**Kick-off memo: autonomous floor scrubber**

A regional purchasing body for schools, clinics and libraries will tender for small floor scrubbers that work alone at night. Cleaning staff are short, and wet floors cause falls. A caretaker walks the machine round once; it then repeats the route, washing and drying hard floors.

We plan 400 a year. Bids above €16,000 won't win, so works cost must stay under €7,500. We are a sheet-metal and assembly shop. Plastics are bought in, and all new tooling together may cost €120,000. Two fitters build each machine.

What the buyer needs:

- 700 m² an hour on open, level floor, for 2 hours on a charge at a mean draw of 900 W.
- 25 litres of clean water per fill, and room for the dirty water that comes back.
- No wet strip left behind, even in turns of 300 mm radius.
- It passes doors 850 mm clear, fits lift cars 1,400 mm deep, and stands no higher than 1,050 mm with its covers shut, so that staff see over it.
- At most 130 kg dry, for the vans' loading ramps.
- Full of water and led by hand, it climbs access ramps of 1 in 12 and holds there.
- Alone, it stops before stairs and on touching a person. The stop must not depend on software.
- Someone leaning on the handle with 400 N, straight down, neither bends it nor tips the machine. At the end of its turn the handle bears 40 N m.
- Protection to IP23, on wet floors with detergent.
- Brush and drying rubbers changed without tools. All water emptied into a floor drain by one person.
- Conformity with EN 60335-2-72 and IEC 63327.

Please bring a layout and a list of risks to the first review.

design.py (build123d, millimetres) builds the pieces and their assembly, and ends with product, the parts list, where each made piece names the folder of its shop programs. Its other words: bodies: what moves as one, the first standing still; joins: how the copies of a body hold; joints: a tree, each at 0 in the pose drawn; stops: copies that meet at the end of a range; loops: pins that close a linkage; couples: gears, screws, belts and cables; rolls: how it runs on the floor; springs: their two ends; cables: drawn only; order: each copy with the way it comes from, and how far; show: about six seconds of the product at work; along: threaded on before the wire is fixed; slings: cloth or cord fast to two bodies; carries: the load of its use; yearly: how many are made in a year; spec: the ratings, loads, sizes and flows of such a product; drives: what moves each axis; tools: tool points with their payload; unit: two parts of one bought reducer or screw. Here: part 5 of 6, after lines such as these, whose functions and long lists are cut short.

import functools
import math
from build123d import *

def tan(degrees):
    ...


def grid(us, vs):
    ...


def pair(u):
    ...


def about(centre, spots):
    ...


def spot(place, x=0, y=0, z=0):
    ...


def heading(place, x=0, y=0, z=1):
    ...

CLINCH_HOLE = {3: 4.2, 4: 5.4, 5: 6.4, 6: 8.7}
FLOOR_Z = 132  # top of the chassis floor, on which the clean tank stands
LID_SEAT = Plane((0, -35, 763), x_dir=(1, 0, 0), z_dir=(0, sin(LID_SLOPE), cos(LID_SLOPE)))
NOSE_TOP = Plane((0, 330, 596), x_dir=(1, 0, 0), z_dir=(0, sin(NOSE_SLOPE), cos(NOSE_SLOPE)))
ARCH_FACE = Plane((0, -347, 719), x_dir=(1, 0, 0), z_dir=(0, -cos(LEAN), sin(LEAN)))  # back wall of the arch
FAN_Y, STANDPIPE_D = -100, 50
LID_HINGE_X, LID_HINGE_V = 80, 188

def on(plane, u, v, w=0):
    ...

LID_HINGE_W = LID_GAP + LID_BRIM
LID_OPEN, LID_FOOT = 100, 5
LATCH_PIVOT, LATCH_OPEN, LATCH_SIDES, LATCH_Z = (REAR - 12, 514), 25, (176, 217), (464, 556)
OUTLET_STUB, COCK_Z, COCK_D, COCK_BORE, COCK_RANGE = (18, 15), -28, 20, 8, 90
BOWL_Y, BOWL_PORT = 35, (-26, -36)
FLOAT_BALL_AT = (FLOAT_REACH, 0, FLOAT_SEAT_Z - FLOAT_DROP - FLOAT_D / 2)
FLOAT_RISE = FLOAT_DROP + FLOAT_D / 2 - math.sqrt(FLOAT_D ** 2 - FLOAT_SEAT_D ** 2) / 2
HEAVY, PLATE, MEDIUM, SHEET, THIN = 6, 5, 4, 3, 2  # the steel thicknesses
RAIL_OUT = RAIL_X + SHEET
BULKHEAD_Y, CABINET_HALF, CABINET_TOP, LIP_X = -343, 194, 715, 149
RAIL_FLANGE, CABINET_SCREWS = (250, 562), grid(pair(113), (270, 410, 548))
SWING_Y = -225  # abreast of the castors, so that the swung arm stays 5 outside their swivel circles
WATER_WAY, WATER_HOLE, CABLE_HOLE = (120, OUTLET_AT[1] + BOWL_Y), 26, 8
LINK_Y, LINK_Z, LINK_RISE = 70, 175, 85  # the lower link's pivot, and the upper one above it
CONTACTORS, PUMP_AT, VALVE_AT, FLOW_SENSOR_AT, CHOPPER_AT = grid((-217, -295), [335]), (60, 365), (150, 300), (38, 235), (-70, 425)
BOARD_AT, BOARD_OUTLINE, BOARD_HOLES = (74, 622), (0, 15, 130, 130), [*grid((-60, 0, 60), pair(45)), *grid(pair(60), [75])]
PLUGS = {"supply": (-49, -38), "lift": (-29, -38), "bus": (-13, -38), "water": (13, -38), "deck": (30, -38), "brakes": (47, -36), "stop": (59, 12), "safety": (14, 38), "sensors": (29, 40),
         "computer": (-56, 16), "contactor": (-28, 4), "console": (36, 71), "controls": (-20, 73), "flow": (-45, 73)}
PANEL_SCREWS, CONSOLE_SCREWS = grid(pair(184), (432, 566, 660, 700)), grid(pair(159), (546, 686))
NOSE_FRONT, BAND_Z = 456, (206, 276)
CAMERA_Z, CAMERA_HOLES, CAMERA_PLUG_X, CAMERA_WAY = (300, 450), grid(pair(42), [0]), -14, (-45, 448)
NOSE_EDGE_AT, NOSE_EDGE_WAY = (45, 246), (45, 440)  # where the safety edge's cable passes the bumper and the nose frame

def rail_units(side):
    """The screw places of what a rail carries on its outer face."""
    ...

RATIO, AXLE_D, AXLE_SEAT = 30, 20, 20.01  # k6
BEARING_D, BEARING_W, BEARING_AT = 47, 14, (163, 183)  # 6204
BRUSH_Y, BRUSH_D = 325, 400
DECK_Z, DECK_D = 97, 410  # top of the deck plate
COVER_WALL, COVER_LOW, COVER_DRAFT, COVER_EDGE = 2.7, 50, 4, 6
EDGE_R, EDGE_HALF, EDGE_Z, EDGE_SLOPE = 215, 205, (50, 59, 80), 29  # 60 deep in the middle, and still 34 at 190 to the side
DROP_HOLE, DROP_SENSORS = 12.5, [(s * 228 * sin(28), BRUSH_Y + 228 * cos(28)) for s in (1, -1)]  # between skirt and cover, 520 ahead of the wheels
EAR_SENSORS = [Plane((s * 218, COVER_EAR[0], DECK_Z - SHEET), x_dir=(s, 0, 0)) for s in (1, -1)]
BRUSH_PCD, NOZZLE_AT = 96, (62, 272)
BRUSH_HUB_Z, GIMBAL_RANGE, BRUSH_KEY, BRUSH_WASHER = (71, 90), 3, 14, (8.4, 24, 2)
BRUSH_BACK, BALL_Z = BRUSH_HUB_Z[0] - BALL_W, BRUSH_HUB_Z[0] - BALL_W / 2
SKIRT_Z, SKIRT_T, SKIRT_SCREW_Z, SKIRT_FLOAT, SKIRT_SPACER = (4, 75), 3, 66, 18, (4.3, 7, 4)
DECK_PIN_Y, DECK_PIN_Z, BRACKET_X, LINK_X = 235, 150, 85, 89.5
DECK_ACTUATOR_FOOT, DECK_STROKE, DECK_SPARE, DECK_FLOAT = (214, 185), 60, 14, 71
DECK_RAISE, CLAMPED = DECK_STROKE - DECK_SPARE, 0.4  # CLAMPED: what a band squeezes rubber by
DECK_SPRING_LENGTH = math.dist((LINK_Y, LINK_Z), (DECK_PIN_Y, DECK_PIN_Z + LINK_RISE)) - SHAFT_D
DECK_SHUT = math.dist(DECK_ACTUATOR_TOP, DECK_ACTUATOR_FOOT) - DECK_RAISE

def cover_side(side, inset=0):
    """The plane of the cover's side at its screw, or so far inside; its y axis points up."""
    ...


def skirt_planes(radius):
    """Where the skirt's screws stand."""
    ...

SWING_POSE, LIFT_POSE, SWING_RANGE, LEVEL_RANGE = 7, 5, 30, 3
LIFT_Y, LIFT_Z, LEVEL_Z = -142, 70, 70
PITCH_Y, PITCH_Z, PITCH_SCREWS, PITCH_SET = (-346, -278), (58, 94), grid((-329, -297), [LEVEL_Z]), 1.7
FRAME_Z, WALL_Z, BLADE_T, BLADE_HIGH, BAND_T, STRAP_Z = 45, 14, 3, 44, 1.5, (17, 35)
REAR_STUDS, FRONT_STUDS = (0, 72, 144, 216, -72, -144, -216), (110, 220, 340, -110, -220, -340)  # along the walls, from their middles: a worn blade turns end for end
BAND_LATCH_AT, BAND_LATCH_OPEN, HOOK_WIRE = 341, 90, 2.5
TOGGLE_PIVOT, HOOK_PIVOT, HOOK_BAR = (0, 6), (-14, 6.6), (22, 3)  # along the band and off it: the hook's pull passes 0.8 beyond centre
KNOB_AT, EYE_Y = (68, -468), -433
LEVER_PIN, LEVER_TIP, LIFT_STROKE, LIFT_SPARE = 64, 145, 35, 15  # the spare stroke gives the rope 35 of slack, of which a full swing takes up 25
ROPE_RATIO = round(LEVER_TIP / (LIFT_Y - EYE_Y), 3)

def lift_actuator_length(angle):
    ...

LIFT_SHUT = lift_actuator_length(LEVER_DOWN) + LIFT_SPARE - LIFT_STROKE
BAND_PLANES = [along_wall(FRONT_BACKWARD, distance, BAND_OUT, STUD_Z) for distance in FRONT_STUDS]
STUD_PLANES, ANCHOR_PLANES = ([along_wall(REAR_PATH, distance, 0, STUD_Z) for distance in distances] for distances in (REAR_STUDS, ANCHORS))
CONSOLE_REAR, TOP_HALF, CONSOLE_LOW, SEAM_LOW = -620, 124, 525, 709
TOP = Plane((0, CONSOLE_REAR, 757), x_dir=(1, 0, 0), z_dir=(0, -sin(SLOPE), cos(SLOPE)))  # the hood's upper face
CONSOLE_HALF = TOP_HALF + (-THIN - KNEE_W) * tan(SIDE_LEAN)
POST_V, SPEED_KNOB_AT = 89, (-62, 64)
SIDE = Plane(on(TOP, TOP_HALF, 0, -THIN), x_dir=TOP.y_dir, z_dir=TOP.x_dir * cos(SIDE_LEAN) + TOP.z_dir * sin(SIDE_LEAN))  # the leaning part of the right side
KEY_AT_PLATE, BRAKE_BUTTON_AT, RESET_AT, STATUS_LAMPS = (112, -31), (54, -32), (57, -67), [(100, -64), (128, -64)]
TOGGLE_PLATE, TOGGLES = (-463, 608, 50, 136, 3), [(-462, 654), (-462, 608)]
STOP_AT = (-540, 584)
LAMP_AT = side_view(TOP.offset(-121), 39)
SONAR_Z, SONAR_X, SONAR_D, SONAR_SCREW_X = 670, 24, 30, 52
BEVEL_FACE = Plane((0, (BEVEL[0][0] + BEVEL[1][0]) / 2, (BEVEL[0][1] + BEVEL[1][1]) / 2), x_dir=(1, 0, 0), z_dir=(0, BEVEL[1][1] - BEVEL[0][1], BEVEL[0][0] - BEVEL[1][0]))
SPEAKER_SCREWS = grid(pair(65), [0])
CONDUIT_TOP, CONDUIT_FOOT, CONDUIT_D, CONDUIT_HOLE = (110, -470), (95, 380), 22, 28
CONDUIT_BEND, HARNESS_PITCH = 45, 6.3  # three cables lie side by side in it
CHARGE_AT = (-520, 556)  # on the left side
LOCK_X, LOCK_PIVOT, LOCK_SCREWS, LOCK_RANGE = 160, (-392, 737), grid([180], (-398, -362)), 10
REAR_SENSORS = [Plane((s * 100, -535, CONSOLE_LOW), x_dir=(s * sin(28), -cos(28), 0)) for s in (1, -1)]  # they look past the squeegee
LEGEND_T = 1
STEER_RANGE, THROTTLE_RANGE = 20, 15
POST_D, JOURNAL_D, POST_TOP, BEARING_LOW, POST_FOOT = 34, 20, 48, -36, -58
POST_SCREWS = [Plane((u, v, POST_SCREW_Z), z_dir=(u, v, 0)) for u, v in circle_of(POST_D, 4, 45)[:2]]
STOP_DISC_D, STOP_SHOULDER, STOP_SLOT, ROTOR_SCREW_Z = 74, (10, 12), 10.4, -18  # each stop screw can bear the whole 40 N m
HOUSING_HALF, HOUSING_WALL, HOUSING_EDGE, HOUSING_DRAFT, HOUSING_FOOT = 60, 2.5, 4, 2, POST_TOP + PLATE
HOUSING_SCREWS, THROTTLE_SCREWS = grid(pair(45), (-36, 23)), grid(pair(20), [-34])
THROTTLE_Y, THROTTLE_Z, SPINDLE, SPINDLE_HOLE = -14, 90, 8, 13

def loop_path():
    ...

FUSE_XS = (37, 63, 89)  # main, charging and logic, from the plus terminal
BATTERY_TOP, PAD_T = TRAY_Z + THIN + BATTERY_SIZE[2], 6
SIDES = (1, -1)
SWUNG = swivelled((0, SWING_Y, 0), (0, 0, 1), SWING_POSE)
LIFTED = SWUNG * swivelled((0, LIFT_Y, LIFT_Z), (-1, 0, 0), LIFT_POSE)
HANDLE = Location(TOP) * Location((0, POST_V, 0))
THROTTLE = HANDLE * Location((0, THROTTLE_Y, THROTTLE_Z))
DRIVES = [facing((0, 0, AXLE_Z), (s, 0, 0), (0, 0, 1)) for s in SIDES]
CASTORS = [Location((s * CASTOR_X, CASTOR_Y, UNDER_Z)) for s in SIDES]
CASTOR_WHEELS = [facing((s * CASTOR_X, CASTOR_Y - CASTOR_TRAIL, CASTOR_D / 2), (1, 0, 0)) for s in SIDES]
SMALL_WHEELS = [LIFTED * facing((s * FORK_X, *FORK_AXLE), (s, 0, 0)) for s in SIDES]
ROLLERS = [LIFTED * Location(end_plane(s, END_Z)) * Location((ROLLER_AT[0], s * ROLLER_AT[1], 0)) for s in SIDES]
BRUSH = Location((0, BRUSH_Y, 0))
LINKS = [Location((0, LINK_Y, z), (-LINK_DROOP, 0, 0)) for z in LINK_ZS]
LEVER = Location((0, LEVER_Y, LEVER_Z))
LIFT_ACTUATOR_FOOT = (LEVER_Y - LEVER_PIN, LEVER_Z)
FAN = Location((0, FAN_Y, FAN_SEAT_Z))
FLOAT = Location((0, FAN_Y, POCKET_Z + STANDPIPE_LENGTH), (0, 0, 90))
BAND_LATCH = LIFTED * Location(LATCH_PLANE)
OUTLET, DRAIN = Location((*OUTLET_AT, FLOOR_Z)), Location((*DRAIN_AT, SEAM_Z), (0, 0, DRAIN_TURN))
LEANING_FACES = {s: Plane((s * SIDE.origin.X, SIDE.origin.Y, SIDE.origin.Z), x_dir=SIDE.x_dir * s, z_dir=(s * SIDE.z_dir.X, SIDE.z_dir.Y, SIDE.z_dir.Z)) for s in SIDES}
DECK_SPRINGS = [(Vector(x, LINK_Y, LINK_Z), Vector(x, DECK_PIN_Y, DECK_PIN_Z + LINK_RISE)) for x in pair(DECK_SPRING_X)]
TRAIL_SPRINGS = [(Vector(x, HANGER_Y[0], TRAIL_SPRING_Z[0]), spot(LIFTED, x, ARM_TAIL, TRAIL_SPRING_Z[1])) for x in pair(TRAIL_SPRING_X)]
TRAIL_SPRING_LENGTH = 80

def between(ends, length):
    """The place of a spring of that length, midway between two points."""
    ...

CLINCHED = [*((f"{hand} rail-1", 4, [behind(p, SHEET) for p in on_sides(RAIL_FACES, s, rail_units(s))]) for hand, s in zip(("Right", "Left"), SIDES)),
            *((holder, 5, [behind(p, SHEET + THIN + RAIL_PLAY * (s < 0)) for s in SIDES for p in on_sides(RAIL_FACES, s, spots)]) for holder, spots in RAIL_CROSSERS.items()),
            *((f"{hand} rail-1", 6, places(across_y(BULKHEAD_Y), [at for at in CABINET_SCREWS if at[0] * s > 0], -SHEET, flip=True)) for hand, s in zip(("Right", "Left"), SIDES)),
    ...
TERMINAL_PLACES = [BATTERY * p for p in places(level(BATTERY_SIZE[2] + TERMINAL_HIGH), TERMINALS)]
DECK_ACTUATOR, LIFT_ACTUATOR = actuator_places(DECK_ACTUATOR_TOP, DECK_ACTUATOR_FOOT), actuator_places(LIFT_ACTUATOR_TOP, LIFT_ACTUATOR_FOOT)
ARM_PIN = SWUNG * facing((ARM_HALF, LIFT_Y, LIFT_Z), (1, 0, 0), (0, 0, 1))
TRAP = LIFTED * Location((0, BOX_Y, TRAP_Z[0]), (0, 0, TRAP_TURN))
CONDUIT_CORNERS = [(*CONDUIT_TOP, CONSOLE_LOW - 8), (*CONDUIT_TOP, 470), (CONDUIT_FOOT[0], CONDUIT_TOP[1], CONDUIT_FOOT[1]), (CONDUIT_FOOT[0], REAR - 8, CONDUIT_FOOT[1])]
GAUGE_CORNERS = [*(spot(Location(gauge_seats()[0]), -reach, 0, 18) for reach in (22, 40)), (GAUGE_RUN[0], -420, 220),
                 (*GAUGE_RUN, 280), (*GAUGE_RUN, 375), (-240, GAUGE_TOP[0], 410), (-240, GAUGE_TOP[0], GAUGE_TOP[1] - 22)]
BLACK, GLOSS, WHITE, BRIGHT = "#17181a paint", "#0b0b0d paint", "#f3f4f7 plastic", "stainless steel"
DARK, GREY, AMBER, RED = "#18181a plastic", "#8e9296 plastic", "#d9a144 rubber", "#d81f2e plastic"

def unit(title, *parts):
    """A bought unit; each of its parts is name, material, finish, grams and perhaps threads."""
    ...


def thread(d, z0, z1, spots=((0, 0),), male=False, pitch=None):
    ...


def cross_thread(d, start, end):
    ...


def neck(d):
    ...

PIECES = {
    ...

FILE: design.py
    **unit("pilot lamp 8, 24 V", ("Status lamp", "brass", "chrome", 6, neck(8)), ("Green lens", "PC", "#5fd283 plastic", 0.3), ("White lens", "PC", "#c5cbc8 plastic", 0.3)),
    **unit("toggle switch 12, 24 V 6 A", ("Toggle switch", "brass", "chrome", 22, neck(12))),
    **unit("emergency stop 22, head 58, two break contacts 24 V 6 A", ("Stop button", "PA6", DARK, 45, neck(22)), ("Stop head", "PA6", RED, 28)),
    **unit("emergency stop legend 60", ("Stop legend", "PVC", "#e9dc25 plastic", 3)),
    **unit("panel potentiometer 22, 10 k, with knob", ("Speed knob", "PA6", DARK, 40, neck(22))),
    **unit("charging socket 22, 29.2 V 15 A, with cap and a break contact that the plug opens", ("Charging socket", "PA6", DARK, 25, neck(22))),
    **unit("panel nut M8 x 1", ("Lamp nut", "brass", "chrome", 2, thread(8, 0, 3, pitch=1))),
    **unit("panel nut M12 x 1", ("Toggle nut", "brass", "chrome", 3, thread(12, 0, 3, pitch=1))),
    **unit("panel nut M16 x 1", ("Button nut", "brass", "chrome", 4, thread(16, 0, 3, pitch=1))),
    **unit("panel nut M22 x 1", ("Ring nut", "PA6", DARK, 1, thread(22, 0, 3, pitch=1))),
    **unit("LED marker lamp 24 V 1 W, amber", ("Lamp base", "PC", "#c9400f plastic", 18), ("Lamp lens", "PC", "#f0561a plastic", 22)),
    **unit("ultrasonic sensor 5 V, two heads", ("Sonar", "ABS", "#2e3033 plastic", 70, thread(4, 0, -9, grid(pair(SONAR_SCREW_X), [0])))),
    **unit("loudspeaker 8 ohm 3 W", ("Speaker", "ABS", DARK, 85, thread(4, 0, -7, SPEAKER_SCREWS))),
    **unit("terminal block, 24 ways", ("Terminal block", "PA6", GREY, 90, thread(4, 0, 8, grid(pair(64), [0])))),
    **unit("touch display 10.1 inch 12 V 6 W with adhesive gasket", ("Display", "ABS", "#101012 plastic", 520), ("Display glass", "glass", "#b9bdc9 plastic", 75)),
    **unit("hollow-shaft angle sensor 5 V", ("Steering sensor", "PA6-GF30", DARK, 16), ("Steering rotor", "PA6-GF30", GREY, 3, cross_thread(3, (0, 8, ROTOR_SCREW_Z), (0, 5, ROTOR_SCREW_Z)))),
    **unit("throttle unit 5 V, spring-centred, 15 degrees each way, with two opposed outputs and a neutral switch", ("Throttle case", "PA6-GF30", DARK, 75, thread(4, HOUSING_FOOT - THROTTLE_Z, HOUSING_FOOT - THROTTLE_Z + 9, about((0, -THROTTLE_Y), THROTTLE_SCREWS))),
           ("Throttle rotor", "acetal (POM)", WHITE, 12)),
    **unit("ribbed tube plug 22", ("Tube plug", "LDPE", DARK, 4)),
}
PIECES["Conduit"]["flexible"] = PIECES["Circlip"]["flexible"] = True


# ---------------------------------------------------------------- bodies and joints
def copies(name, count, batch=0):
    """The copies of a piece, so many to a batch."""
    return [f"{name}-{batch * count + k + 1}" for k in range(count)]


def each(number, *names):
    return [f"{name}-{number}" for name in names]


def xyz(vector):
    return [round(value, 4) for value in Vector(vector)]


def hinge(name, base, moves, at, axis, **more):
    return {"name": name, "type": "hinge", "on": base, "moves": moves, "at": xyz(at), "axis": xyz(axis), **more}


def slide(name, base, moves, at, axis, ends, **more):
    return {**hinge(name, base, moves, at, axis, **more), "type": "slide", "range": [round(end, 2) for end in ends]}


def on_band(at):
    return spot(BAND_LATCH, at[0], 0, at[1])


def joined(how, first, *others):
    return [[first, other, how] for other in others]


def nuts_of(holder, wanted=lambda place: True):
    """The clinch nuts in a sheet."""
    return [f"Clinch nut M{d}-{k + 1}" for d in CLINCH_HOLE for k, (sheet, place) in enumerate((sheet, p) for sheet, size, group in CLINCHED if size == d for p in group) if sheet == holder and wanted(place)]


HANDS = list(enumerate(("right", "left")))
X, Y, Z = Vector(1, 0, 0), Vector(0, 1, 0), Vector(0, 0, 1)
BODIES = {
    "frame": [],
    **{f"{hand} wheel": [*each(k + 1, "Traction output", "Axle", "Seal sleeve", "Wheel centre", "Wheel tyre", "End washer", "Spring washer", "End bolt"), *copies("Inner ring", 2, k), *copies("Key", 2, k)] for k, hand in HANDS},
    **{f"{hand} rotor": each(k + 1, "Traction rotor") for k, hand in HANDS},
    **{f"{hand} castor": each(k + 1, "Castor fork") for k, hand in HANDS},
    **{f"{hand} castor wheel": each(k + 1, "Castor centre", "Castor tyre") for k, hand in HANDS},
    **{f"{height} links": [*copies("Link", 2, k), f"Link tube-{k + 1}", *copies("Link bush", 4, k)] for k, height in enumerate(("lower", "upper"))},
    "deck": [*each(1, "Deck plate", "Skirt ring", "Skirt band", "Deck cover", "Deck edge", "Brush motor", "Nozzle", "Nozzle nut", "Release sleeve", "Release plunger", "Release nut"), *nuts_of("Deck plate-1"),
             *copies("Skirt spacer", 8), *copies("Skirt screw", 8), *copies("Corner sensor", 2), *copies("Ear sensor screw", 4), *copies("Deck bracket", 2), *copies("Slotted lug", 2), *copies("Cover screw", 6),
             *copies("Drop sensor", 2), *copies("Drop sensor nut", 2), *copies("Brush motor screw", 4), *copies("Deck shaft", 2), *copies("Shaft clip", 4, 1), "Actuator pin-2", "Pin clip-2"],
    "skirt": ["Skirt-1"],
    "brush": [*each(1, "Brush shaft", "Brush key", "Brush hub", "Gimbal ball", "Brush washer"), *copies("Drive pin", 3), "Spring washer-3", "End bolt-3"],
    "brush disc": each(1, "Gimbal race", "Drive plate", "Brush disc", "Brush magnet", "Bristles"),
    "deck actuator": ["Deck actuator-1"],
    "deck rod": ["Deck actuator rod-1"],
    "swing block": ["Swing block-1", "Arm pin-1", "Shaft clip-9"],
    "arm": [*each(1, "Trailing arm", "Arm end", "Pitch block", "Level stop pin"), *copies("Level bush", 2), *copies("Pitch screw", 4)],
    "squeegee": [*each(1, "Mount", "Level pin", "Level clip", "Eye bolt", "Eye nut", "Frame top", "Rear wall", "Front wall", "Box foot", "Suction box", "Box cap", "Spigot", "Rear blade", "Front blade", "Rear band", "Front band", "Band latch",
                       "Band tail", "Band latch catch", "Right fork", "Left fork", "Right end plate", "Left end plate", "Trap seal", "Trap body", "Trap cover", "Cuff"), *copies("Band screw", len(BAND_PLANES)),
                 *copies("Blade stud", len(REAR_STUDS)), *copies("End screw", 4),
                 *(copy for name in ("End pad", "Band latch screw", "End stud", "Dome nut", "Roller screw", "Wheel bolt", "Axle tube", "Lock nut", "Star knob", "Knob nut", "Mount screw") for copy in copies(name, 2))],
    "band lever": ["Band latch lever-1"],
    "band hook": ["Band latch hook-1", *copies("Band latch spring", 2), *copies("Band latch nut", 2)],
    **{f"{hand} squeegee wheel": each(k + 1, "Small wheel") for k, hand in HANDS},
    **{f"{hand} roller": each(k + 1, "Roller") for k, hand in HANDS},
    "lift lever": ["Lift lever-1", "Rope fitting-1", "Lever pin-2", "Pin clip-6"],
    "lift actuator": ["Lift actuator-1"],
    "lift rod": ["Lift actuator rod-1", "Rod pin-1", "Pin clip-5"],
    "fan rotor": ["Fan rotor-1"],
    "float": ["Float ball-1"],
    "cock": ["Cock lever-1"],
    "lid": ["Lid-1", "Lid gasket-1", *copies("Hinge leaf", 2), *copies("Lid screw", 4)],
    **{f"{hand} latch lever": [f"{hand.title()} latch lever-1"] for _, hand in HANDS},
    "lock lever": ["Lock lever-1"],
    "handle": [*each(1, "Post", "Stop disc", "Post socket", "Steering rotor", "Rotor screw", "Handle plate", "Handle loop", "Handle housing", "Throttle case"), *copies("Tube plug", 2), *copies("Housing insert", 4), *copies("Handle screw", 4),
               *copies("Throttle screw", 2), *copies("Post screw", 2), "Cable bush-2"],
    "throttle": ["Throttle rotor-1", "Spindle-1", *copies("Paddle", 2), *copies("Paddle screw", 4)],
}
JOINS = [
    *joined("weld", "Rear floor-1", "Cheek-1", "Cheek-2", "Right rail-1", "Left rail-1"),
    *joined("weld", "Front floor-1", "Cheek-1", "Cheek-2", "Right rail-1", "Left rail-1"),
    *joined("weld", "Cross plate-1", "Right rail-1", "Left rail-1", "Lug-1", "Lug-2"),
    *joined("weld", "Nose frame-1", "Right rail-1", "Left rail-1", "Bumper-1"),
    *joined("weld", "Bulkhead-1", "Lug-3", "Lug-4", "Lug-5", "Lug-6"),
    *joined("weld", "Deck plate-1", "Skirt ring-1", *copies("Deck bracket", 2), *copies("Slotted lug", 2)),
    *joined("weld", "Frame top-1", "Rear wall-1", "Front wall-1", "Box foot-1", *copies("End pad", 2), *copies("Knob nut", 2)),
    *joined("weld", "Suction box-1", "Box foot-1", "Box cap-1"),
    *joined("weld", "Console back-1", "Right console side-1", "Left console side-1"),
    *joined("weld", "Console hood-1", "Right console side-1", "Left console side-1", "Post plate-1"),
    *joined("weld", "Handle plate-1", "Post socket-1", "Handle loop-1"), ["Post-1", "Stop disc-1", "weld"],
    *joined("weld", "Clean tank-1", "Filler neck-1", "Outlet socket-1", *copies("Gauge elbow", 2)),
    *joined("weld", "Recovery tank-1", "Standpipe-1", "Riser-1", "Drain socket-1", *copies("Keeper", 2), *copies("Hinge insert", 4)),
    ["Rear band-1", "Band latch-1", "weld"], ["Band tail-1", "Band latch catch-1", "weld"],

    ["Box cap-1", "Spigot-1", "weld"], ["Arm end-1", "Trailing arm-1", "weld"], ["Mount-1", "Level pin-1", "weld"], *joined("weld", "Inlet pipe-1", "Inlet flange-1", "Inlet seat-1"),
    *(join for k in range(2) for join in (
        *joined("weld", f"Link tube-{k + 1}", *copies("Link", 2, k)),
        [f"Guard-{k + 1}", f"Guard web-{k + 1}", "weld"],
        *joined("press", f"Axle-{k + 1}", *copies("Inner ring", 2, k)),
        *joined("press", f"Bearing housing-{k + 1}", *copies("Outer ring", 2, k), f"Lip seal-{k + 1}"))),
    *(join for k in range(4) for join in joined("press", f"Link-{k + 1}", *copies("Link bush", 2, k))),
    *joined("press", "Recovery tank-1", *copies("Tank insert", 4)),
    *joined("press", "Handle housing-1", *copies("Housing insert", 4)),
    *(join for holder in dict.fromkeys(sheet for sheet, _, _ in CLINCHED) for join in joined("press", holder, *nuts_of(holder))),
    *joined("press", "Bulkhead-1", *copies("Standoff", len(BOARD_HOLES))),
    *joined("press", "Handle loop-1", *copies("Tube plug", 2)),
    *joined("press", "Trap body-1", "Trap seal-1", "Cuff-1"), ["Spigot-1", "Trap seal-1", "press"], ["Trap body-1", "Trap cover-1", "weld"],
    ["Inlet pipe-1", "Suction hose-1", "press"], *joined("press", "Drain hose-1", "Drain socket-1", "Drain plug-1"), *joined("press", "Conduit-1", *copies("Conduit grommet", 2)),
    *joined("press", "Exhaust hose-1", "Fan case-1", "Exhaust grommet-1"),
    *joined("press", "Nose frame-1", "Cable bush-1", "Cable bush-3"), ["Handle plate-1", "Cable bush-2", "press"],
    ["Drain clip-1", "Drain hose-1", "clamp"], ["Hose clip-1", "Drain hose-1", "clamp"],
    ["Battery strap-1", "Strap pad-1", "glue"], *joined("glue", "Battery tray-1", *copies("Tray pad", 2)),
    ["Fan case-1", "Fan gasket-1", "glue"], ["Inlet seat-1", "Inlet gasket-1", "glue"], ["Lid-1", "Lid gasket-1", "glue"], ["Console hood-1", "Display-1", "glue"],
    ["Deck cover-1", "Deck edge-1", "glue"], ["Bumper-1", "Nose edge-1", "glue"],
    *joined("press", "Pitch block-1", "Level stop pin-1", *copies("Level bush", 2)), *joined("press", "Brush hub-1", *copies("Drive pin", 3)), ["Drive plate-1", "Gimbal race-1", "press"],
    ["Outlet socket-1", "Strainer-1", "press"], ["Float cage-1", "Float screen-1", "press"], ["Riser-1", "Riser elbow-1", "weld"], ["Riser elbow-1", "Debris basket-1", "press"],
    ["Drive plate-1", "Brush magnet-1", "magnet"],
    *joined("rests", "Clean tank-1", "Rear floor-1", "Nose frame-1"),
    ["Recovery tank-1", "Clean tank-1", "rests"],
]
LIFT_LENGTH = lift_actuator_length(0)
LIFT_ENDS = (LIFT_SHUT - LIFT_LENGTH, LIFT_SHUT + LIFT_STROKE - LIFT_LENGTH)
TOUCH_DOWN = round(LIFT_ENDS[1] - LIFT_SPARE, 2)  # where the blades meet the floor
JOINTS = [
    *(joint for k, hand in HANDS for joint in (
        hinge(f"{hand} wheel", "frame", f"{hand} wheel", spot(DRIVES[k], z=BEARING_AT[1]), X),
        hinge(f"{hand} rotor", "frame", f"{hand} rotor", spot(DRIVES[k], z=100), X),
        hinge(f"{hand} castor swivel", "frame", f"{hand} castor", spot(CASTORS[k], z=-12), Z),
        hinge(f"{hand} castor wheel", f"{hand} castor", f"{hand} castor wheel", spot(CASTOR_WHEELS[k]), X))),
    hinge("lower links", "frame", "lower links", spot(LINKS[0]), X),
    hinge("upper links", "frame", "upper links", spot(LINKS[1]), X),
    hinge("deck pivot", "lower links", "deck", (0, DECK_PIN_Y, DECK_PIN_Z), X),
    hinge("deck actuator pivot", "frame", "deck actuator", spot(DECK_ACTUATOR[0]), X),
    slide("deck lift", "deck actuator", "deck rod", spot(DECK_ACTUATOR[0], z=DECK_SHUT - 25), heading(DECK_ACTUATOR[0]), (-DECK_RAISE, DECK_SPARE)),
    hinge("brush", "deck", "brush", spot(BRUSH, z=DECK_Z), Z),
    {**hinge("gimbal", "brush", "brush disc", spot(BRUSH, z=BALL_Z), Z, holds_by="load", after={"deck lift": -DECK_RAISE}), "type": "ball",
     "range": {"tilt": [-GIMBAL_RANGE, GIMBAL_RANGE], "lean": [-GIMBAL_RANGE, GIMBAL_RANGE], "turn": [-1, 1]}},
    slide("skirt float", "deck", "skirt", spot(BRUSH, z=SKIRT_SCREW_Z), Z, (0, SKIRT_FLOAT), holds_by="load"),
    hinge("squeegee swing", "frame", "swing block", (0, SWING_Y, LIFT_Z), Z, range=[-SWING_RANGE - SWING_POSE, SWING_RANGE - SWING_POSE],
          after={"squeegee lift": TOUCH_DOWN}),  # the floor drags it round once it is down
    hinge("arm lift", "swing block", "arm", spot(SWUNG, 0, LIFT_Y, LIFT_Z), heading(SWUNG, -1, 0, 0)),
    hinge("squeegee level", "arm", "squeegee", spot(LIFTED, 0, sum(PITCH_Y) / 2, LEVEL_Z), heading(LIFTED, 0, 1, 0), range=[-LEVEL_RANGE, LEVEL_RANGE], holds_by="load",
          after={"squeegee lift": round(LIFT_ENDS[0], 2)}),
    *(joint for k, hand in HANDS for joint in (
        hinge(f"{hand} squeegee wheel", "squeegee", f"{hand} squeegee wheel", spot(SMALL_WHEELS[k]), heading(SMALL_WHEELS[k])),
        hinge(f"{hand} roller", "squeegee", f"{hand} roller", spot(ROLLERS[k], z=8), heading(ROLLERS[k])))),
    hinge("band latch", "squeegee", "band lever", on_band(TOGGLE_PIVOT), heading(BAND_LATCH, 0, 1, 0), range=[0, BAND_LATCH_OPEN], holds_by=["Band latch hook-1", "Band latch catch-1"]),
    hinge("band hook", "band lever", "band hook", on_band(HOOK_PIVOT), heading(BAND_LATCH, 0, 1, 0)),
    hinge("lift lever", "frame", "lift lever", spot(LEVER), -X),
    hinge("lift actuator pivot", "frame", "lift actuator", spot(LIFT_ACTUATOR[0]), X),
    slide("squeegee lift", "lift actuator", "lift rod", spot(LIFT_ACTUATOR[0], z=LIFT_SHUT - 25), heading(LIFT_ACTUATOR[0]), LIFT_ENDS),
    hinge("fan", "frame", "fan rotor", spot(FAN), Z),
    slide("float", "frame", "float", spot(FLOAT, *FLOAT_BALL_AT), Z, (0, FLOAT_RISE), holds_by="load"),
    hinge("cock", "frame", "cock", spot(OUTLET, z=COCK_Z), X, range=[0, COCK_RANGE], holds_by=["Cock lever-1", "Strainer-1"]),
    hinge("lid", "frame", "lid", on(LID_SEAT, 0, LID_HINGE_V, LID_HINGE_W), -X, range=[0, LID_OPEN], holds_by="hand"),
    *(hinge(f"{hand} latch", "frame", f"{hand} latch lever", (SIDES[k] * sum(LATCH_SIDES) / 2, *LATCH_PIVOT), X, range=[0, LATCH_OPEN], holds_by="hand") for k, hand in HANDS),
    hinge("tank lock", "frame", "lock lever", (LOCK_X + SHEET / 2, *LOCK_PIVOT), -X, range=[0, LOCK_RANGE], holds_by="hand"),
    hinge("steering", "frame", "handle", spot(HANDLE, z=-10), heading(HANDLE), range=[-STEER_RANGE, STEER_RANGE], holds_by="hand"),
    hinge("throttle", "handle", "throttle", spot(THROTTLE), X, range=[-THROTTLE_RANGE, THROTTLE_RANGE], holds_by="hand"),
]
STOP_PAIRS = {"squeegee swing": ("Trailing arm-1", "Hanger-1"), "squeegee level": ("Mount-1", "Level stop pin-1"), "deck lift": ("Deck actuator rod-1", "Deck actuator-1"),
              "squeegee lift": ("Lift actuator rod-1", "Lift actuator-1"), "float": ("Float ball-1", "Float cage-1"), "band latch": ("Band latch lever-1", "Band latch-1"),
              **{f"{hand} latch": (f"{hand.title()} latch lever-1", f"{hand.title()} latch-1") for _, hand in HANDS},
              "skirt float": ("Skirt-1", "Skirt spacer-1"), "cock": ("Cock lever-1", "Strainer-1"), "steering": ("Stop disc-1", "Steering stop screw-1"), "throttle": ("Throttle rotor-1", "Throttle case-1")}
STOPS = [{"joint": joint["name"], "at": end, "between": list(STOP_PAIRS[joint["name"]])} for joint in JOINTS if joint["name"] in STOP_PAIRS for end in joint["range"]]
STOPS += [{"joint": "lid", "at": 0, "between": ["Lid gasket-1", "Recovery tank-1"]}, {"joint": "lid", "at": LID_OPEN, "between": ["Hinge leaf-1", "Hinge base-1"]},
          {"joint": "tank lock", "at": 0, "between": ["Lock lever-1", "Arch panel-1"]}, {"joint": "tank lock", "at": LOCK_RANGE, "between": ["Lock lever-1", "Rear panel-1"]}]


def spring(copy, base, moves, ends, length):
    place = between(ends, length)
    return {"copy": copy, "from": [base, xyz(spot(place))], "to": [moves, xyz(spot(place, z=length))]}


# ---------------------------------------------------------------- cables, tubes and the rope
def cable(d, corners, finish="black rubber", body="frame", bend=None):
    """A cable round its corners. A corner that names a body is where it passes over to that body, in a wide loop."""
    spots = [Vector(*tuple(c)[:3]) for c in corners]
    through = [[body, xyz(spots[0]), xyz((spots[1] - spots[0]).normalized())]]
    for k in range(1, len(spots) - 1):
        before, after = spots[k] - spots[k - 1], spots[k + 1] - spots[k]
        room = min(before.length * (0.95 if k == 1 else 0.49), after.length * (0.95 if k == len(spots) - 2 else 0.49))
        passes = len(tuple(corners[k])) > 3
        reach = room if passes else min(room, (bend or 5 * d) * tan(before.get_angle(after) / 2))
        through.append([body, xyz(spots[k] - before.normalized() * reach), xyz(before.normalized())])
        body = corners[k][3] if passes else body
        through.append([body, xyz(spots[k] + after.normalized() * reach), xyz(after.normalized())])
    return {"d": d, "finish": finish, "through": [*through, [body, xyz(spots[-1]), xyz((spots[-1] - spots[-2]).normalized())]]}


def from_board(plug, *corners):
    """From a plug on the control board."""
    (x, z), = about(BOARD_AT, [PLUGS[plug]])
    return [(x, BOARD_FACE, z), (x, corners[0][1], z), *corners]


def through_conduit(aside):
    """From the cabinet to the console's terminal block, so far beside the conduit's middle."""
    run = [(CONDUIT_FOOT[0], -372, 480), (CONDUIT_FOOT[0], -372, CONDUIT_FOOT[1]), *CONDUIT_CORNERS[2:0:-1]]
    return [*((x + aside, y, z) for x, y, z in run), (CONDUIT_TOP[0] + aside, CONDUIT_TOP[1], 590 + aside), (44 - aside, -470, 590 + aside), (44 - aside, -470, 551)]


def from_terminals(x, y, end, way, rise=600):
    """From the console's terminal block to the back of a device."""
    return [(x, y, CONSOLE_LOW + 26), (x, y, rise), Vector(end) + Vector(way) * 30, end]


BOARD_FACE = BULKHEAD_Y - THIN - 9.6
RED_WIRE, TUBE = "red rubber", "clear"
ROPE_TOP, ROPE_FOOT = spot(LEVER, 0, -LEVER_TIP, -25), spot(LIFTED, 0, EYE_Y, FRAME_Z + PLATE + 30.5)
ROPE_WAY = (ROPE_FOOT - ROPE_TOP).normalized()
CAMERA_RUN, COVER_RUN = NOSE_FRONT - 5, DECK_Z + COVER_WALL + 7
MAIN_FUSE, CHARGE_FUSE, LOGIC_FUSE = (spot(TERMINAL_PLACES[0], x, 0, 25) for x in FUSE_XS)
CABLES = [
    # The rope ends in a snap hook, which is not drawn
    {"d": 2.5, "finish": BRIGHT, "through": [["lift lever", xyz(ROPE_TOP), xyz(ROPE_WAY)], ["arm", xyz(ROPE_FOOT), xyz(ROPE_WAY)]]},
    # battery: main fuse to the two contactors in series, return, and the charging pair from its own fuse
    cable(7, [MAIN_FUSE, MAIN_FUSE + Z * 30, (-122, -240, 430), (-122, CONTACTORS[1][0], 415), (-122, CONTACTORS[1][0], 361)], RED_WIRE),
    cable(7, [(-120, y, z) for (y, _), zs in zip(CONTACTORS, ((309, 275), (275, 309))) for z in zs], RED_WIRE),
    cable(7, [(-43, -215, 379.5), (-70, -215, 379.5), (-70, -215, 432), (-124, -234, 432), (-124, -234, 361)]),
    cable(6, [(30 - CONSOLE_HALF, *CHARGE_AT), (-84, *CHARGE_AT), (-84, -450, 574), (-84, -400, 570), (-66, -385, 522), (-66, -300, 522), CHARGE_FUSE + Z * 100, CHARGE_FUSE]),
    # key switch to the battery's enable input
    cable(4, [(-48, -462, CONSOLE_LOW + 26), (-48, -462, 572), (-48, -400, 572), (-51, -385, 535), (-51, -300, 535), (30, -230, 470), (30, -185, 420), (30, -185, BATTERY_TOP + 6)]),
    # supply and bus from driver to driver
    cable(8, [(-130, -210, 361), (-130, -210, 400), (-106, -180, 380), (-106, -118, 380), (-113, -88, 370), (-113, -88, 316)]),
    cable(8, [(-113, -34, 316), (-113, -34, 425), (-113, 62, 425), (-113, 62, 371)]),
    cable(8, [(-112, -208, 361), (-112, -200, 444), (113, -200, 444), (113, -207, 376)]),
    cable(8, [(113, -207, 284), (113, -207, 250), (113, -148, 250), (113, -148, 350), (113, -88, 350), (113, -88, 316)]),
    cable(7, [(113, CHOPPER_AT[0], CHOPPER_AT[1] - 22), (113, CHOPPER_AT[0], 316)]),
    # motors
    *(cable(8, [(s * 113, -42, 224), (s * 113, -42, 195), (s * 119, 0, 182), (s * 119, 0, 152)]) for s in SIDES),
    cable(7, [(113, -262, 376), (113, -262, 440), (113, FAN_Y, 496), (45, FAN_Y, 496)]),
    cable(8, [(-113, 118, 279), (-113, 118, 248), (-122, 200, 248), (-122, 215, 368), (-105, BRUSH_Y, 368, "deck"), (-105, BRUSH_Y, 282), (-66, BRUSH_Y, 282)]),
    # control board
    cable(6, from_board("supply", (74, -402, 540), (74, -402, 468), LOGIC_FUSE + Z * 68, LOGIC_FUSE)),
    cable(4, from_board("contactor", (-55, -396, 526), (-55, -290, 526), (-128, -268, 470), (-134, -226, 420), (-134, -226, 361))),
    cable(4, [(-134, -230, 361), (-134, -230, 385), (-134, -282, 385), (-134, -282, 361)]),
    cable(4, from_board("lift", (42, -385, 560, "lift actuator"), (42, -369, 535))),
    cable(5, from_board("bus", (64, -380, 464), (64, -290, 464), (121, -235, 445), (121, -235, 376))),
    cable(5, from_board("water", (72, -390, 478), (72, -250, 478), (72, 20, 450), (122, 54, 445), (122, 54, 386))),
    cable(4, [(122, 72, 386), (122, 72, 410), (120, 150, 400), (120, 150, 317)]),
    cable(3, from_board("flow", (29, -402, 545), (66, -392, 481), (66, -250, 481), (64, 0, 458), (152, FLOW_SENSOR_AT[0], 440), (152, *FLOW_SENSOR_AT), (RAIL_OUT + 36, *FLOW_SENSOR_AT))),
    cable(5, from_board("deck", (80, -380, 464), (80, -280, 464), (80, 70, 400), (80, 85, 350), (*spot(DECK_ACTUATOR[0], 80, 0, 69), "deck actuator"), spot(DECK_ACTUATOR[0], 51, 0, 69))),
    cable(8, from_board("console", (104, -396, 540), *through_conduit(0)), bend=CONDUIT_BEND),
    cable(4.5, from_board("stop", (133, -396, 590), (110.3, -396, 540), *through_conduit(HARNESS_PITCH)), bend=CONDUIT_BEND),
    cable(4.5, from_board("controls", (54, -396, 660), (97.7, -396, 590), (97.7, -396, 540), *through_conduit(-HARNESS_PITCH)), bend=CONDUIT_BEND),
    # brakes, to the right drive and on to the left one
    cable(4, from_board("brakes", (112, -392, 540), (70, -392, 458), (70, -290, 458), (58, -230, 456), (58, 8, 438), (149, 8, 438), (149, 8, 176), (125, 8, 176), (125, 8, 152))),
    cable(4, [(107, 0, 143), (-107, 0, 143)]),
    # safety edges and drop sensors
    cable(4, from_board("safety", (88, -406, 540), (62, -396, 474), (62, -230, 474), (66, 20, 420), (74, 106, 388), (74, 374, 388), (74, 374, 192), (*NOSE_EDGE_WAY, 192), (*NOSE_EDGE_WAY, NOSE_EDGE_AT[1]),
                        (NOSE_EDGE_AT[0], NOSE_FRONT - 2, NOSE_EDGE_AT[1]))),
    cable(4, from_board("safety", (88, -398, 540), (82, -386, 474), (82, -230, 478), (86, 40, 462), (66, 110, 430), (66, 362, 430, "deck"), (66, 362, COVER_RUN), (DROP_SENSORS[0][0], 490, COVER_RUN),
                        (DROP_SENSORS[0][0], DROP_SENSORS[0][1] - 6, COVER_RUN))),
    cable(4, [(x - 6 * s, y, COVER_RUN) for (x, y), s in zip(DROP_SENSORS, SIDES)], body="deck"),
    cable(4, [(DROP_SENSORS[1][0], DROP_SENSORS[1][1] + 6, COVER_RUN), (DROP_SENSORS[1][0], 562, COVER_RUN), (DROP_SENSORS[1][0], 562, EDGE_Z[-1])], body="deck"),
    cable(3, from_board("sensors", (103, -404, 620), (93, -404, 540), (86, -386, 474), (86, -230, 478), (90, 40, 462), (70, 110, 430), (70, 362, 430, "deck"), (70, 362, COVER_RUN), (76, 394, COVER_RUN))),
    *(cable(3, [*start, (s * 77, 121, COVER_RUN), (s * 77, 121, 84), (s * 118, 128, 84), (s * 178, 178, 87), on(plane, -34, 0, -7), on(plane, -16, 0, -7)], body="deck")
      for s, plane, start in zip(SIDES, EAR_SENSORS, ([(70, 380, COVER_RUN), (77, 340, COVER_RUN)], [(76, 394, COVER_RUN), (-77, 394, COVER_RUN)]))),
    *(cable(3, [plane.origin, on(plane, 0, 0, 40), (s * 52, -470, 585), (s * 52, -470, CONSOLE_LOW + 26)]) for s, plane in zip(SIDES, REAR_SENSORS)),
    # computer, scanner, cameras and display
    cable(4, from_board("computer", (-18, -376, BOARD_AT[1] + PLUGS["computer"][1]))),
    cable(5, [(-68, -372, 592), (-68, -372, 536), (-68, -310, 536), (-30, -270, 470), (-30, 60, 400), (-82, 100, 388), (-82, 370, 388), (-82, 370, 203), (-62, 422, 203), (-28, 422, 203)]),
    cable(4, [(-60, -372, 592), (-60, -372, 540), (-60, -306, 540), (-22, -270, 470), (-22, 64, 400), (-74, 106, 388), (-74, 374, 388), (-74, 374, 192), (*CAMERA_WAY, 192), (*CAMERA_WAY, 255),
              (CAMERA_PLUG_X, CAMERA_RUN, 275), (CAMERA_PLUG_X, CAMERA_RUN, CAMERA_Z[0] - 4.5)]),
    cable(4, [(CAMERA_PLUG_X, CAMERA_RUN, CAMERA_Z[0] + 4.5), (CAMERA_PLUG_X, CAMERA_RUN, CAMERA_Z[1] - 4.5)]),
    cable(5, [(-76, -390, 650), (-76, -425, 650), on(TOP, -76, 190, -60), on(TOP, -76, 190, -22)]),
    # console
    cable(4, from_terminals(32, -478, (CONSOLE_HALF - 47, *STOP_AT), -X, 575)),
    *(cable(3, from_terminals(26 - 6 * k, -462, (CONSOLE_HALF - 29, *at), -X, at[1] - 20)) for k, at in enumerate(TOGGLES)),
    *(cable(3, from_terminals(24 - 6 * k, -478, on(SIDE, *at, LEGEND_T - 30), -SIDE.z_dir)) for k, at in enumerate([KEY_AT_PLATE, BRAKE_BUTTON_AT, RESET_AT, *STATUS_LAMPS])),
    *(cable(3, from_terminals(8 * s - 2, -462, (s * (CONSOLE_HALF - 10), *LAMP_AT), -X * s, 625)) for s in SIDES),
    cable(3, from_terminals(-48, -478, (30 - CONSOLE_HALF, CHARGE_AT[0], CHARGE_AT[1] + 7), Vector(1, 0, 0.6), 595)),
    cable(3, from_terminals(-16, -478, (-16, CONSOLE_REAR + 22, SONAR_Z), Y)),
    cable(3, from_terminals(-24, -478, on(BEVEL_FACE, -8, 0, -25), -BEVEL_FACE.z_dir)),
    cable(3, from_terminals(-40, -478, on(TOP, *SPEED_KNOB_AT, -34), -TOP.z_dir)),
    cable(3, from_terminals(-32, -462, spot(HANDLE, 0, 18, BEARING_LOW - 7), TOP.y_dir)),
    cable(3, [(-8, -478, CONSOLE_LOW + 26), (-8, -478, 600), (*spot(HANDLE, z=-100), "handle"), spot(HANDLE, z=THROTTLE_Z - 14)]),
    # water: cock and strainer, flow sensor, pump, valve, nozzle; and the level tube
    cable(8, [spot(OUTLET, BOWL_PORT[0], BOWL_Y, BOWL_PORT[1]), (*WATER_WAY, FLOOR_Z + BOWL_PORT[1]), (*WATER_WAY, 185), (138, -50, 190), (132, -15, 166), (123, FLOW_SENSOR_AT[0], 166),
              (123, FLOW_SENSOR_AT[0], FLOW_SENSOR_AT[1] - 24)], TUBE),
    cable(8, [(123, FLOW_SENSOR_AT[0], FLOW_SENSOR_AT[1] + 24), (123, FLOW_SENSOR_AT[0], 278), (123, 50, 312), (123, 50, 330)], TUBE),
    cable(8, [(123, 72, 330), (123, 72, 300), (123, 126, 300)], TUBE),
    cable(8, [(123, 174, 300), (123, NOZZLE_AT[1], 300), (*NOZZLE_AT, 300, "deck"), (*NOZZLE_AT, DECK_Z + 26)], TUBE),
    cable(12, GAUGE_CORNERS, TUBE),
]


# ---------------------------------------------------------------- order of assembly
def put(names, way=None, travel=40, **more):
    step = {"put": [names] if isinstance(names, str) else names, **more}
    return {**step, "from": xyz(way), "travel": travel} if way else step


def aside(name, *steps):
    return {"group": name, "steps": list(steps)}


def one_by_one(names, way, travel=40):
    return [put(name, way, travel) for name in names]


UP, BACK, POST_UP, FACE_OUT = heading(LIFTED), heading(LIFTED, 0, -1, 0), TOP.z_dir, SIDE.z_dir


def clinched(holder, *ways):
    """A sheet gets its nuts, from each of these ways, before it is welded or built in."""
    return aside(holder, put(holder), *(put(nuts_of(holder, lambda place: heading(place).dot(way) > 0.999), way, 12) for way in ways))


def rail_screws(first, count):
    return [put([f"Rail screw-{first + k * count + i}" for i in range(count)], X * s, 30) for k, s in enumerate(SIDES)]


def chassis_steps():
    return [put("Rear floor-1"), put("Cheek-1", X), put("Cheek-2", -X), put("Front floor-1", Z, 80),
            clinched("Right rail-1", -X, Y), put("@Right rail-1", Z, 80), clinched("Left rail-1", X, Y), put("@Left rail-1", Z, 80), put("Cross plate-1", Z, 80),
            put(copies("Lug", 2), -Z), clinched("Nose frame-1", Z), put("@Nose frame-1", Y, 320), clinched("Bumper-1", -Y), put("@Bumper-1", Y, 240), put("Nose edge-1", Y),
            put("Laser scanner-1", -Z, 40), put(copies("Scanner screw", 2), -Z), put(copies("Camera", 2), Y), put(copies("Camera screw", 4), Y),
            aside("tray", clinched("Battery tray-1", -X, X), put("@Battery tray-1"), put("Tray pad-1", -X, 50), put("Tray pad-2", X, 50)), put("@tray", -Y, 420), *rail_screws(1, 2),
            *(put(each(k + 1, "Castor plate", "Castor fork", "Castor centre", "Castor tyre"), -Z, 80) for k in range(2)), put(copies("Castor screw", 8), -Z, 30)]


def drive_steps(k):
    n, out = k + 1, X * SIDES[k]
    return [put(each(n, "Traction encoder", "Traction brake", "Traction stator", "Traction rotor", "Traction gearbox", "Traction output"), -Z, 120),
            aside(f"axle {n}", put(f"Axle-{n}"), put(each(2 * n - 1, "Inner ring", "Outer ring"), -out, 50), put(each(2 * n, "Inner ring", "Outer ring"), out, 60), put(f"Bearing housing-{n}", out, 80), put(f"Circlip-{n}", -out, 40),
                  put(f"Seal sleeve-{n}", out, 45), put(f"Lip seal-{n}", out, 45), put(f"Key-{2 * n - 1}", Z, 20)),
            put(f"@axle {n}", out, 80), put(copies("Housing screw", 4, k), out, 60),
            aside(f"guard {n}", put(f"Guard-{n}"), put(f"Guard web-{n}", -out)), put(f"@guard {n}", out, 90), put(copies("Guard screw", 2, k), out, 90), put(f"Key-{2 * n}", Z, 20),
            put(each(n, "Wheel centre", "Wheel tyre"), out, 60), put(f"End washer-{n}", out, 30), put(f"Spring washer-{n}", out, 30), put(f"End bolt-{n}", out, 40)]


def link_steps(k):
    right, left = copies("Link", 2, k)
    bushes = copies("Link bush", 4, k)
    return [aside(f"links {k + 1}", put(f"Link tube-{k + 1}"), put(right, X), put(left, -X), put([bushes[0], bushes[3]], X, 15), put(bushes[1:3], -X, 15)),
            put(f"@links {k + 1}", path=[[0, 125, 0], [0, 0, 330 if k else -200]]), put(f"Chassis shaft-{k + 1}", X, 230), put(copies("Shaft clip", 2, k), -Y, 20)]


def deck_steps():
    return [*link_steps(1), *link_steps(0), put(["Deck actuator-1", "Deck actuator rod-1"], heading(DECK_ACTUATOR[0]), 320), put("Actuator pin-1", X, 35), put("Pin clip-1", -Z, 15),
            aside("deck", clinched("Deck plate-1", -Z, *(-cover_side(s).z_dir for s in SIDES)), put("@Deck plate-1"), put("Skirt ring-1", -Z), put([*copies("Deck bracket", 2), *copies("Slotted lug", 2)], Z),
                  put("Nozzle-1", Z), put("Nozzle nut-1", -Z), put(["Brush motor-1", "Brush shaft-1"], Z, 220),
                  put(copies("Brush motor screw", 4), -Z), put("Brush key-1", X, 20), aside("hub", put("Brush hub-1"), put(copies("Drive pin", 3), -Z)), put("@hub", -Z, 50),
                  aside("gimbal", put("Drive plate-1"), put(["Gimbal ball-1", "Gimbal race-1"], Z)), put("@gimbal", -Z, 50), put("Brush washer-1", -Z), put("Spring washer-3", -Z), put("End bolt-3", -Z),
                  put(["Release sleeve-1", "Release plunger-1"], Z, 50), put("Release nut-1", -Z, 50), put(copies("Corner sensor", 2), -Z), put(copies("Ear sensor screw", 4), -Z),
                  put("Skirt-1", -Z, 50), *(put(f"Skirt spacer-{k + 1}", plane.z_dir, 12) for k, plane in enumerate(skirt_planes(1))), put("Skirt band-1", -Z, 100),
                  *(put(f"Skirt screw-{k + 1}", plane.z_dir, 20) for k, plane in enumerate(skirt_planes(1))),
                  aside("cover", put("Deck cover-1"), put("Deck edge-1", Y, 260), put(copies("Drop sensor", 2), Z), put(copies("Drop sensor nut", 2), -Z, 60)), put("@cover", Z, 280),
                  put(copies("Cover screw", 4), Z), *(put(f"Cover screw-{k + 5}", cover_side(s).z_dir, 20) for k, s in enumerate(SIDES)), put(["Brush disc-1", "Bristles-1", "Brush magnet-1"], -Z, 80)),
            put("@deck", -Z, 330), put(copies("Deck shaft", 2), -X, 210), put(copies("Shaft clip", 4, 1), -Y, 20), put("Actuator pin-2", X, 35), put("Pin clip-2", -Z, 15),
            put("Deck spring-1", -X, 30), put("Deck spring-2", X, 30)]


def arm_steps():
    return [aside("arm", put("Trailing arm-1"), put("Arm end-1", BACK),
                  aside("pitch block", put("Pitch block-1"), put(["Level bush-1", "Level stop pin-1"], BACK, 20), put("Level bush-2", -BACK, 20)), put("@pitch block", UP),
                  *(put(copies("Pitch screw", 2, k), heading(LIFTED, s, 0, 0), 20) for k, s in enumerate(SIDES)),
                  aside("mount", put("Mount-1"), put("Level pin-1", -BACK, 20)), put("@mount", BACK, 90), put("Level clip-1", UP, 30), put("Eye bolt-1", UP), put("Eye nut-1", -UP, 20),
                  put("Swing block-1", heading(SWUNG, 0, 1, 0), 130), put("Arm pin-1", heading(ARM_PIN), 60), put("Shaft clip-9", -Z, 20), put("Hanger-1", -Z, 120), put("Swing pin-1", Z, 110), put(copies("Trail spring", 2), -Z)),
            put("@arm", -Z, 140), put(copies("Hanger screw", 4), -Z, 30)]


def rail_steps():
    counts = [len(rail_units(s)) for s in SIDES]
    return [put(["Floor grommet-1", "Exhaust grommet-1", "Cable bush-1", "Cable bush-3"], Z, 20),
            put(["Motor driver-1", "Motor driver-4", "Pump-1", "Water valve-1", "Flow sensor-1", "Brake chopper-1"], X, 120), put(["Motor driver-2", "Motor driver-3", *copies("Contactor", 2)], -X, 120),
            put(copies("Unit screw", counts[0]), X, 50), put(copies("Unit screw", sum(counts))[counts[0]:], -X, 50),
            put("Battery-1", Z, 440), put(["Main fuse-1", "Terminal lug-1"], Z), put(["Spring washer-4", "Spring washer-5"], Z), put(copies("Terminal bolt", 2), Z),
            aside("strap", clinched("Battery strap-1", -X, X), put("@Battery strap-1"), put("Strap pad-1", -Z, 50)), put("@strap", Z, 160), *rail_screws(5, 1),
            aside("fan", clinched("Fan bracket-1", -X, X), put("@Fan bracket-1"), put(["Fan case-1", "Fan rotor-1"], Z, 130), put(copies("Fan screw", 3), -Z, 30), put("Fan gasket-1", Z)), put("@fan", Z, 100),
            *rail_screws(7, 2), put("Exhaust hose-1", in_place="threaded")]


def cabinet_steps():
    return [aside("cabinet", clinched("Bulkhead-1", Y, -Y), put("@Bulkhead-1"), put(copies("Standoff", len(BOARD_HOLES)), Y, 20), put(["Lug-3", "Lug-4"], -Y, 90), put(["Lug-5", "Lug-6"], Y),
                  put(copies("Harness grommet", 2), -Y, 90),
                  aside("inlet", put("Inlet pipe-1"), put("Inlet flange-1", -Y, 120), put("Inlet seat-1", Z), put("Inlet gasket-1", Z)), put("@inlet", Y, 130), put(copies("Inlet screw", 2), Y, 20),
                  put(["Computer-1", "Control board-1"], -Y, 90), put([*copies("Computer screw", 4), *copies("Board screw", len(BOARD_HOLES))], -Y, 90),
                  put("Lift lever-1", -Y, 180), put("Lever pin-1", X, 25), put("Pin clip-4", -Z, 15), put(["Lift actuator-1", "Lift actuator rod-1"], -Y, 130),
                  put(["Actuator pin-3", "Rod pin-1"], X, 35), put(["Pin clip-3", "Pin clip-5"], -Z, 15)),
            put("@cabinet", Z, 560), put(copies("Cabinet screw", len(CABINET_SCREWS)), -Y, 90)]


def clean_tank_steps():
    return [aside("clean tank", put("Clean tank-1"), put(["Filler neck-1", "Filler cap-1"], NOSE_TOP.z_dir), put("Gauge elbow-1", -X), put("Gauge elbow-2", -X), put("Outlet socket-1", -Z)),
            put("@clean tank", Z, 560), put(["Strainer-1", "Cock lever-1"], -Z), put("Tube tie-1", in_place="tied")]


def recovery_tank_steps():
    """The tank goes on along the slope of its arch. Drained, unlatched and with its hose out of the clip, it comes off the same way by its two grips, and lays open fuses, fan and drivers.
    The battery lifts out once the fan's bracket, the inlet pipe and the strap are unscrewed. The deck comes off with the clean tank in place: both its shafts slide out to the left."""
    seat, arch = LID_SEAT.z_dir, ARCH_FACE.z_dir
    return [aside("recovery tank", put("Recovery tank-1"), put(["Standpipe-1", "Riser-1"], -Z, 300), put("Drain socket-1", -Z),
                  put("Riser elbow-1", path=[[0, 0, 15], [0, 110, 0], [0, 0, 200]]), put(["Float cage-1", "Float ball-1", "Float screen-1"], Z, 180), put("Float screw-1", -Y, 14),
                  put("Debris basket-1", path=[[0, 50, 0], [0, 0, 200]]),
                  put(copies("Tank insert", 4), arch, 80), put("Arch panel-1", arch, 90), put(copies("Arch screw", 4), arch, 80),
                  put(copies("Hinge insert", 4), seat), put(copies("Keeper", 2), -Y),
                  aside("lid", put("Lid-1"), put("Lid gasket-1", -seat), *(put(each(n, "Hinge base", "Hinge leaf"), LID_SEAT.y_dir, 60) for n in (1, 2)), put(copies("Lid screw", 4), -seat)),
                  put("@lid", seat, 90), put(copies("Hinge screw", 4), seat)),
            put("@recovery tank", ARCH_FACE.y_dir, 380), *(put(each(1, f"{hand} latch", f"{hand} latch lever"), -Y, 60) for hand in ("Right", "Left")), put(copies("Latch screw", 4), -Y),
            put("Hose clip-1", heading(DRAIN, -1, 0, 0)), put("Drain hose-1", in_place="threaded"), put("Drain plug-1", Z, 18)]


def panel_steps():
    return [clinched("Rear panel-1", -Z, Y), put("@Rear panel-1", -Y, 140),
            put(copies("Panel screw", len(PANEL_SCREWS)), -Y), put(["Park clip-1", "Rope fitting-1"], -Y, 150),
            put("Lever pin-2", X, 25), put("Pin clip-6", -Z, 15), put("Clip screw-1", -Y, 70), put("Lock bracket-1", -Y, 80), put(copies("Lock screw", 2), Z, 30),
            put("Lock lever-1", Z, 60), put("Lock pivot-1", -X, 20), put("Lock nut-3", X, 12)]


def handle_steps():
    return [aside("post bearing", put("Post bearing-1"), put(["Steering sensor-1", "Steering rotor-1"], -POST_UP), put(copies("Sensor screw", 2), -POST_UP)),
            put("@post bearing", POST_UP, 70), put(copies("Post bearing screw", 3), POST_UP, 20),
            aside("post", put("Post-1"), put("Stop disc-1", POST_UP, 50)), put("@post", POST_UP, 80), put(copies("Steering stop screw", 3), POST_UP, 50), put("Rotor screw-1", TOP.y_dir, 10),
            aside("handle", put("Handle plate-1"), put("Post socket-1", -POST_UP), put("Handle loop-1", POST_UP, 60), put("Cable bush-2", POST_UP),
                  *(put(f"Tube plug-{t + 1}", heading(HANDLE, *((loop_path() % t) * (2 * t - 1))), 25) for t in (0, 1)),
                  aside("housing", put("Handle housing-1"), put(copies("Housing insert", 4), -POST_UP, 20), put(["Throttle case-1", "Throttle rotor-1"], -POST_UP, 80), put("Spindle-1", X, 170)),
                  put("@housing", POST_UP, 80), put([*copies("Handle screw", 4), *copies("Throttle screw", 2)], -POST_UP), put(copies("Paddle", 2), POST_UP), put(copies("Paddle screw", 4), POST_UP)),
            put("@handle", POST_UP, 50), *(put(f"Post screw-{k + 1}", heading(HANDLE, *plane.z_dir), 20) for k, plane in enumerate(POST_SCREWS))]

def console_steps():
    return [aside("console", clinched("Console back-1", Z), put("@Console back-1"), clinched("Right console side-1", -X, -FACE_OUT), put("@Right console side-1", X), clinched("Left console side-1", X, -LEANING_FACES[-1].z_dir), put("@Left console side-1", -X),
                  aside("hood", put("Console hood-1"), put("Post plate-1", -POST_UP, 60)), put("@hood", POST_UP, 70),
                  put("Sonar-1", Y, 240), put(copies("Sonar screw", 2), -Y), put("Speaker-1", Y, 240), put(copies("Speaker screw", 2), BEVEL_FACE.z_dir),
                  put("Terminal block-1", Y, 110), put(copies("Terminal screw", 2), -Z),
                  put(copies("Corner sensor", 2, 1), -Z), put(copies("Rear sensor screw", 4), -Z),
                  *(put(copies("Side screw", 2, k), LEANING_FACES[s].z_dir) for k, s in enumerate(SIDES)), put("Switch plate-1", FACE_OUT), put(copies("Switch plate screw", 4), FACE_OUT),
                  *(put(names, FACE_OUT, 50) for names in (each(1, "Key switch", "Switch key"), each(1, "Brake button", "Brake button cap"), each(1, "Reset button", "Reset button cap"),
                                                           ["Status lamp-1", "Green lens-1"], ["Status lamp-2", "White lens-1"])),
                  put([*copies("Button nut", 3), *copies("Lamp nut", 2)], -FACE_OUT), put(["Toggle plate-1", "Stop legend-1"], X), put(copies("Toggle switch", 2), X, 50), put(["Stop button-1", "Stop head-1"], X, 70),
                  put([*copies("Toggle nut", 2), "Ring nut-1"], -X, 55), put("Speed knob-1", POST_UP, 50), put("Ring nut-2", -POST_UP),
                  *(step for k, s in enumerate(SIDES) for step in (put(each(k + 1, "Lamp base", "Lamp lens"), X * s), put(copies("Lamp screw", 2, k), X * s))),
                  put("Charging socket-1", -X), put("Ring nut-3", X), *handle_steps(), put(["Display-1", "Display glass-1"], POST_UP)),
            put("@console", -Y, 180), put(copies("Console screw", 4), -Y, 220), put("Drain clip-1", -X), put("Clip screw-2", -X, 60),
            put("Conduit grommet-1", -Z, 20), put("Conduit grommet-2", -Y, 20),
            put("Conduit-1", in_place="threaded")]


def squeegee_steps():
    return [aside("squeegee", put("Frame top-1"), put(copies("Knob nut", 2), -UP), put(["Rear wall-1", "Front wall-1"], -UP), put(["Box foot-1", *copies("End pad", 2)], UP), *one_by_one(each(1, "Suction box", "Box cap", "Spigot"), UP),
                  put(["Rear blade-1", "Front blade-1"], -UP, 60), put("Front band-1", -UP, 60),
                  *(put(f"Band screw-{k + 1}", heading(LIFTED, *plane.z_dir), 20) for k, plane in enumerate(BAND_PLANES)),
                  aside("rear band", put("Rear band-1"), put([*each(1, "Band latch", "Band latch lever", "Band latch catch"), *BODIES["band hook"]], heading(BAND_LATCH)),
                        put("Band tail-1", -heading(BAND_LATCH))),
                  put("@rear band", -UP, 60), *(put(f"{name}-{k + 1}", heading(LIFTED, *plane.z_dir), 20) for name, planes in (("Blade stud", STUD_PLANES), ("Band latch screw", ANCHOR_PLANES)) for k, plane in enumerate(planes)),
                  put(copies("End stud", 2), UP), put(["Right fork-1", "Left fork-1"], UP, 60), put(["Right end plate-1", "Left end plate-1"], UP, 60),
                  put([*copies("Dome nut", 2), *copies("End screw", 4), *copies("Roller", 2)], UP), put(copies("Roller screw", 2), UP),
                  *(step for k in range(2) for step in (aside(f"small wheel {k + 1}", put(f"Axle tube-{k + 1}"), put(f"Small wheel-{k + 1}", heading(SMALL_WHEELS[k]))), put(f"@small wheel {k + 1}", -UP, 50),
                                                        put(f"Wheel bolt-{k + 1}", heading(SMALL_WHEELS[k]), 60), put(f"Lock nut-{k + 1}", -heading(SMALL_WHEELS[k]), 20)))),
            put("@squeegee", BACK, 120), put(copies("Mount screw", 2), UP, 20), put(copies("Star knob", 2), UP, 30), put("Trap seal-1", UP, 30),
            aside("trap", put("Trap body-1"), put("Trap cover-1", heading(TRAP, 0, 1, 0))), put("@trap", UP, 40), put("Cuff-1", UP, 40), put("Suction hose-1", in_place="threaded")]


product = {
    "name": "Autonomous floor scrubber",
    "yearly": 400,
    "pieces": PIECES,
    "bodies": BODIES,
    "joins": JOINS,
    "joints": JOINTS,
    "stops": STOPS,
    "loops": [{"between": ["upper links", "deck"], "at": [0, DECK_PIN_Y, DECK_PIN_Z + LINK_RISE], "axis": [1, 0, 0]},
              {"between": ["deck rod", "deck"], "at": [0, *DECK_ACTUATOR_FOOT], "axis": [1, 0, 0]},
              {"between": ["lift rod", "lift lever"], "at": [0, *LIFT_ACTUATOR_FOOT], "axis": [1, 0, 0]},
              {"between": ["squeegee", "band hook"], "type": "slot", "at": xyz(on_band(HOOK_BAR)), "axis": xyz(heading(BAND_LATCH, 0, 1, 0)), "along": xyz(heading(BAND_LATCH, 1, 0, 0))}],
    "couples": [*({"follows": f"{hand} rotor", "drive": f"{hand} wheel", "ratio": RATIO, "between": each(k + 1, "Traction rotor", "Traction output"), "unit": True} for k, hand in HANDS),
                {"follows": "arm lift", "drive": "lift lever", "ratio": ROPE_RATIO, "cable": True}],
    "springs": [*(spring(f"Deck spring-{k + 1}", "frame", "deck", ends, DECK_SPRING_LENGTH) for k, ends in enumerate(DECK_SPRINGS)),
                *(spring(f"Trail spring-{k + 1}", "frame", "arm", ends, TRAIL_SPRING_LENGTH) for k, ends in enumerate(TRAIL_SPRINGS))],
    "slings": [["Suction hose-1", "frame", "squeegee"]],
    "rolls": {"along": [0, 1, 0], "wheels": [[f"{hand} {joint}", f"{tyre}-{k + 1}"] for joint, tyre in (("wheel", "Wheel tyre"), ("castor wheel", "Castor tyre")) for k, hand in HANDS]},
    "drives": [*({"joint": f"{hand} wheel", "by": each(k + 1, "Traction stator", "Traction rotor"), "rated": 12, "peak": 25, "speed": 600, "brake": True} for k, hand in HANDS),
               {"joint": "brush", "by": ["Brush motor-1", "Brush shaft-1"], "rated": 12, "peak": 24, "speed": 1500},
               {"joint": "fan", "by": ["Fan case-1", "Fan rotor-1"], "rated": 0.15, "peak": 0.3, "speed": 90000},
               {"joint": "deck lift", "by": ["Deck actuator-1", "Deck actuator rod-1"], "rated": 500, "peak": 750, "speed": 15, "brake": True},
               {"joint": "squeegee lift", "by": ["Lift actuator-1", "Lift actuator rod-1"], "rated": 500, "peak": 750, "speed": 15, "brake": True}],
    "carries": [{"on": ["Clean tank-1"], "newtons": 280}, {"on": ["Recovery tank-1"], "newtons": 252}],
    "tools": [{"on": "Clean tank-1", "at": [0, 45, 370], "payload_kg": 28}],  # the water, brim-full
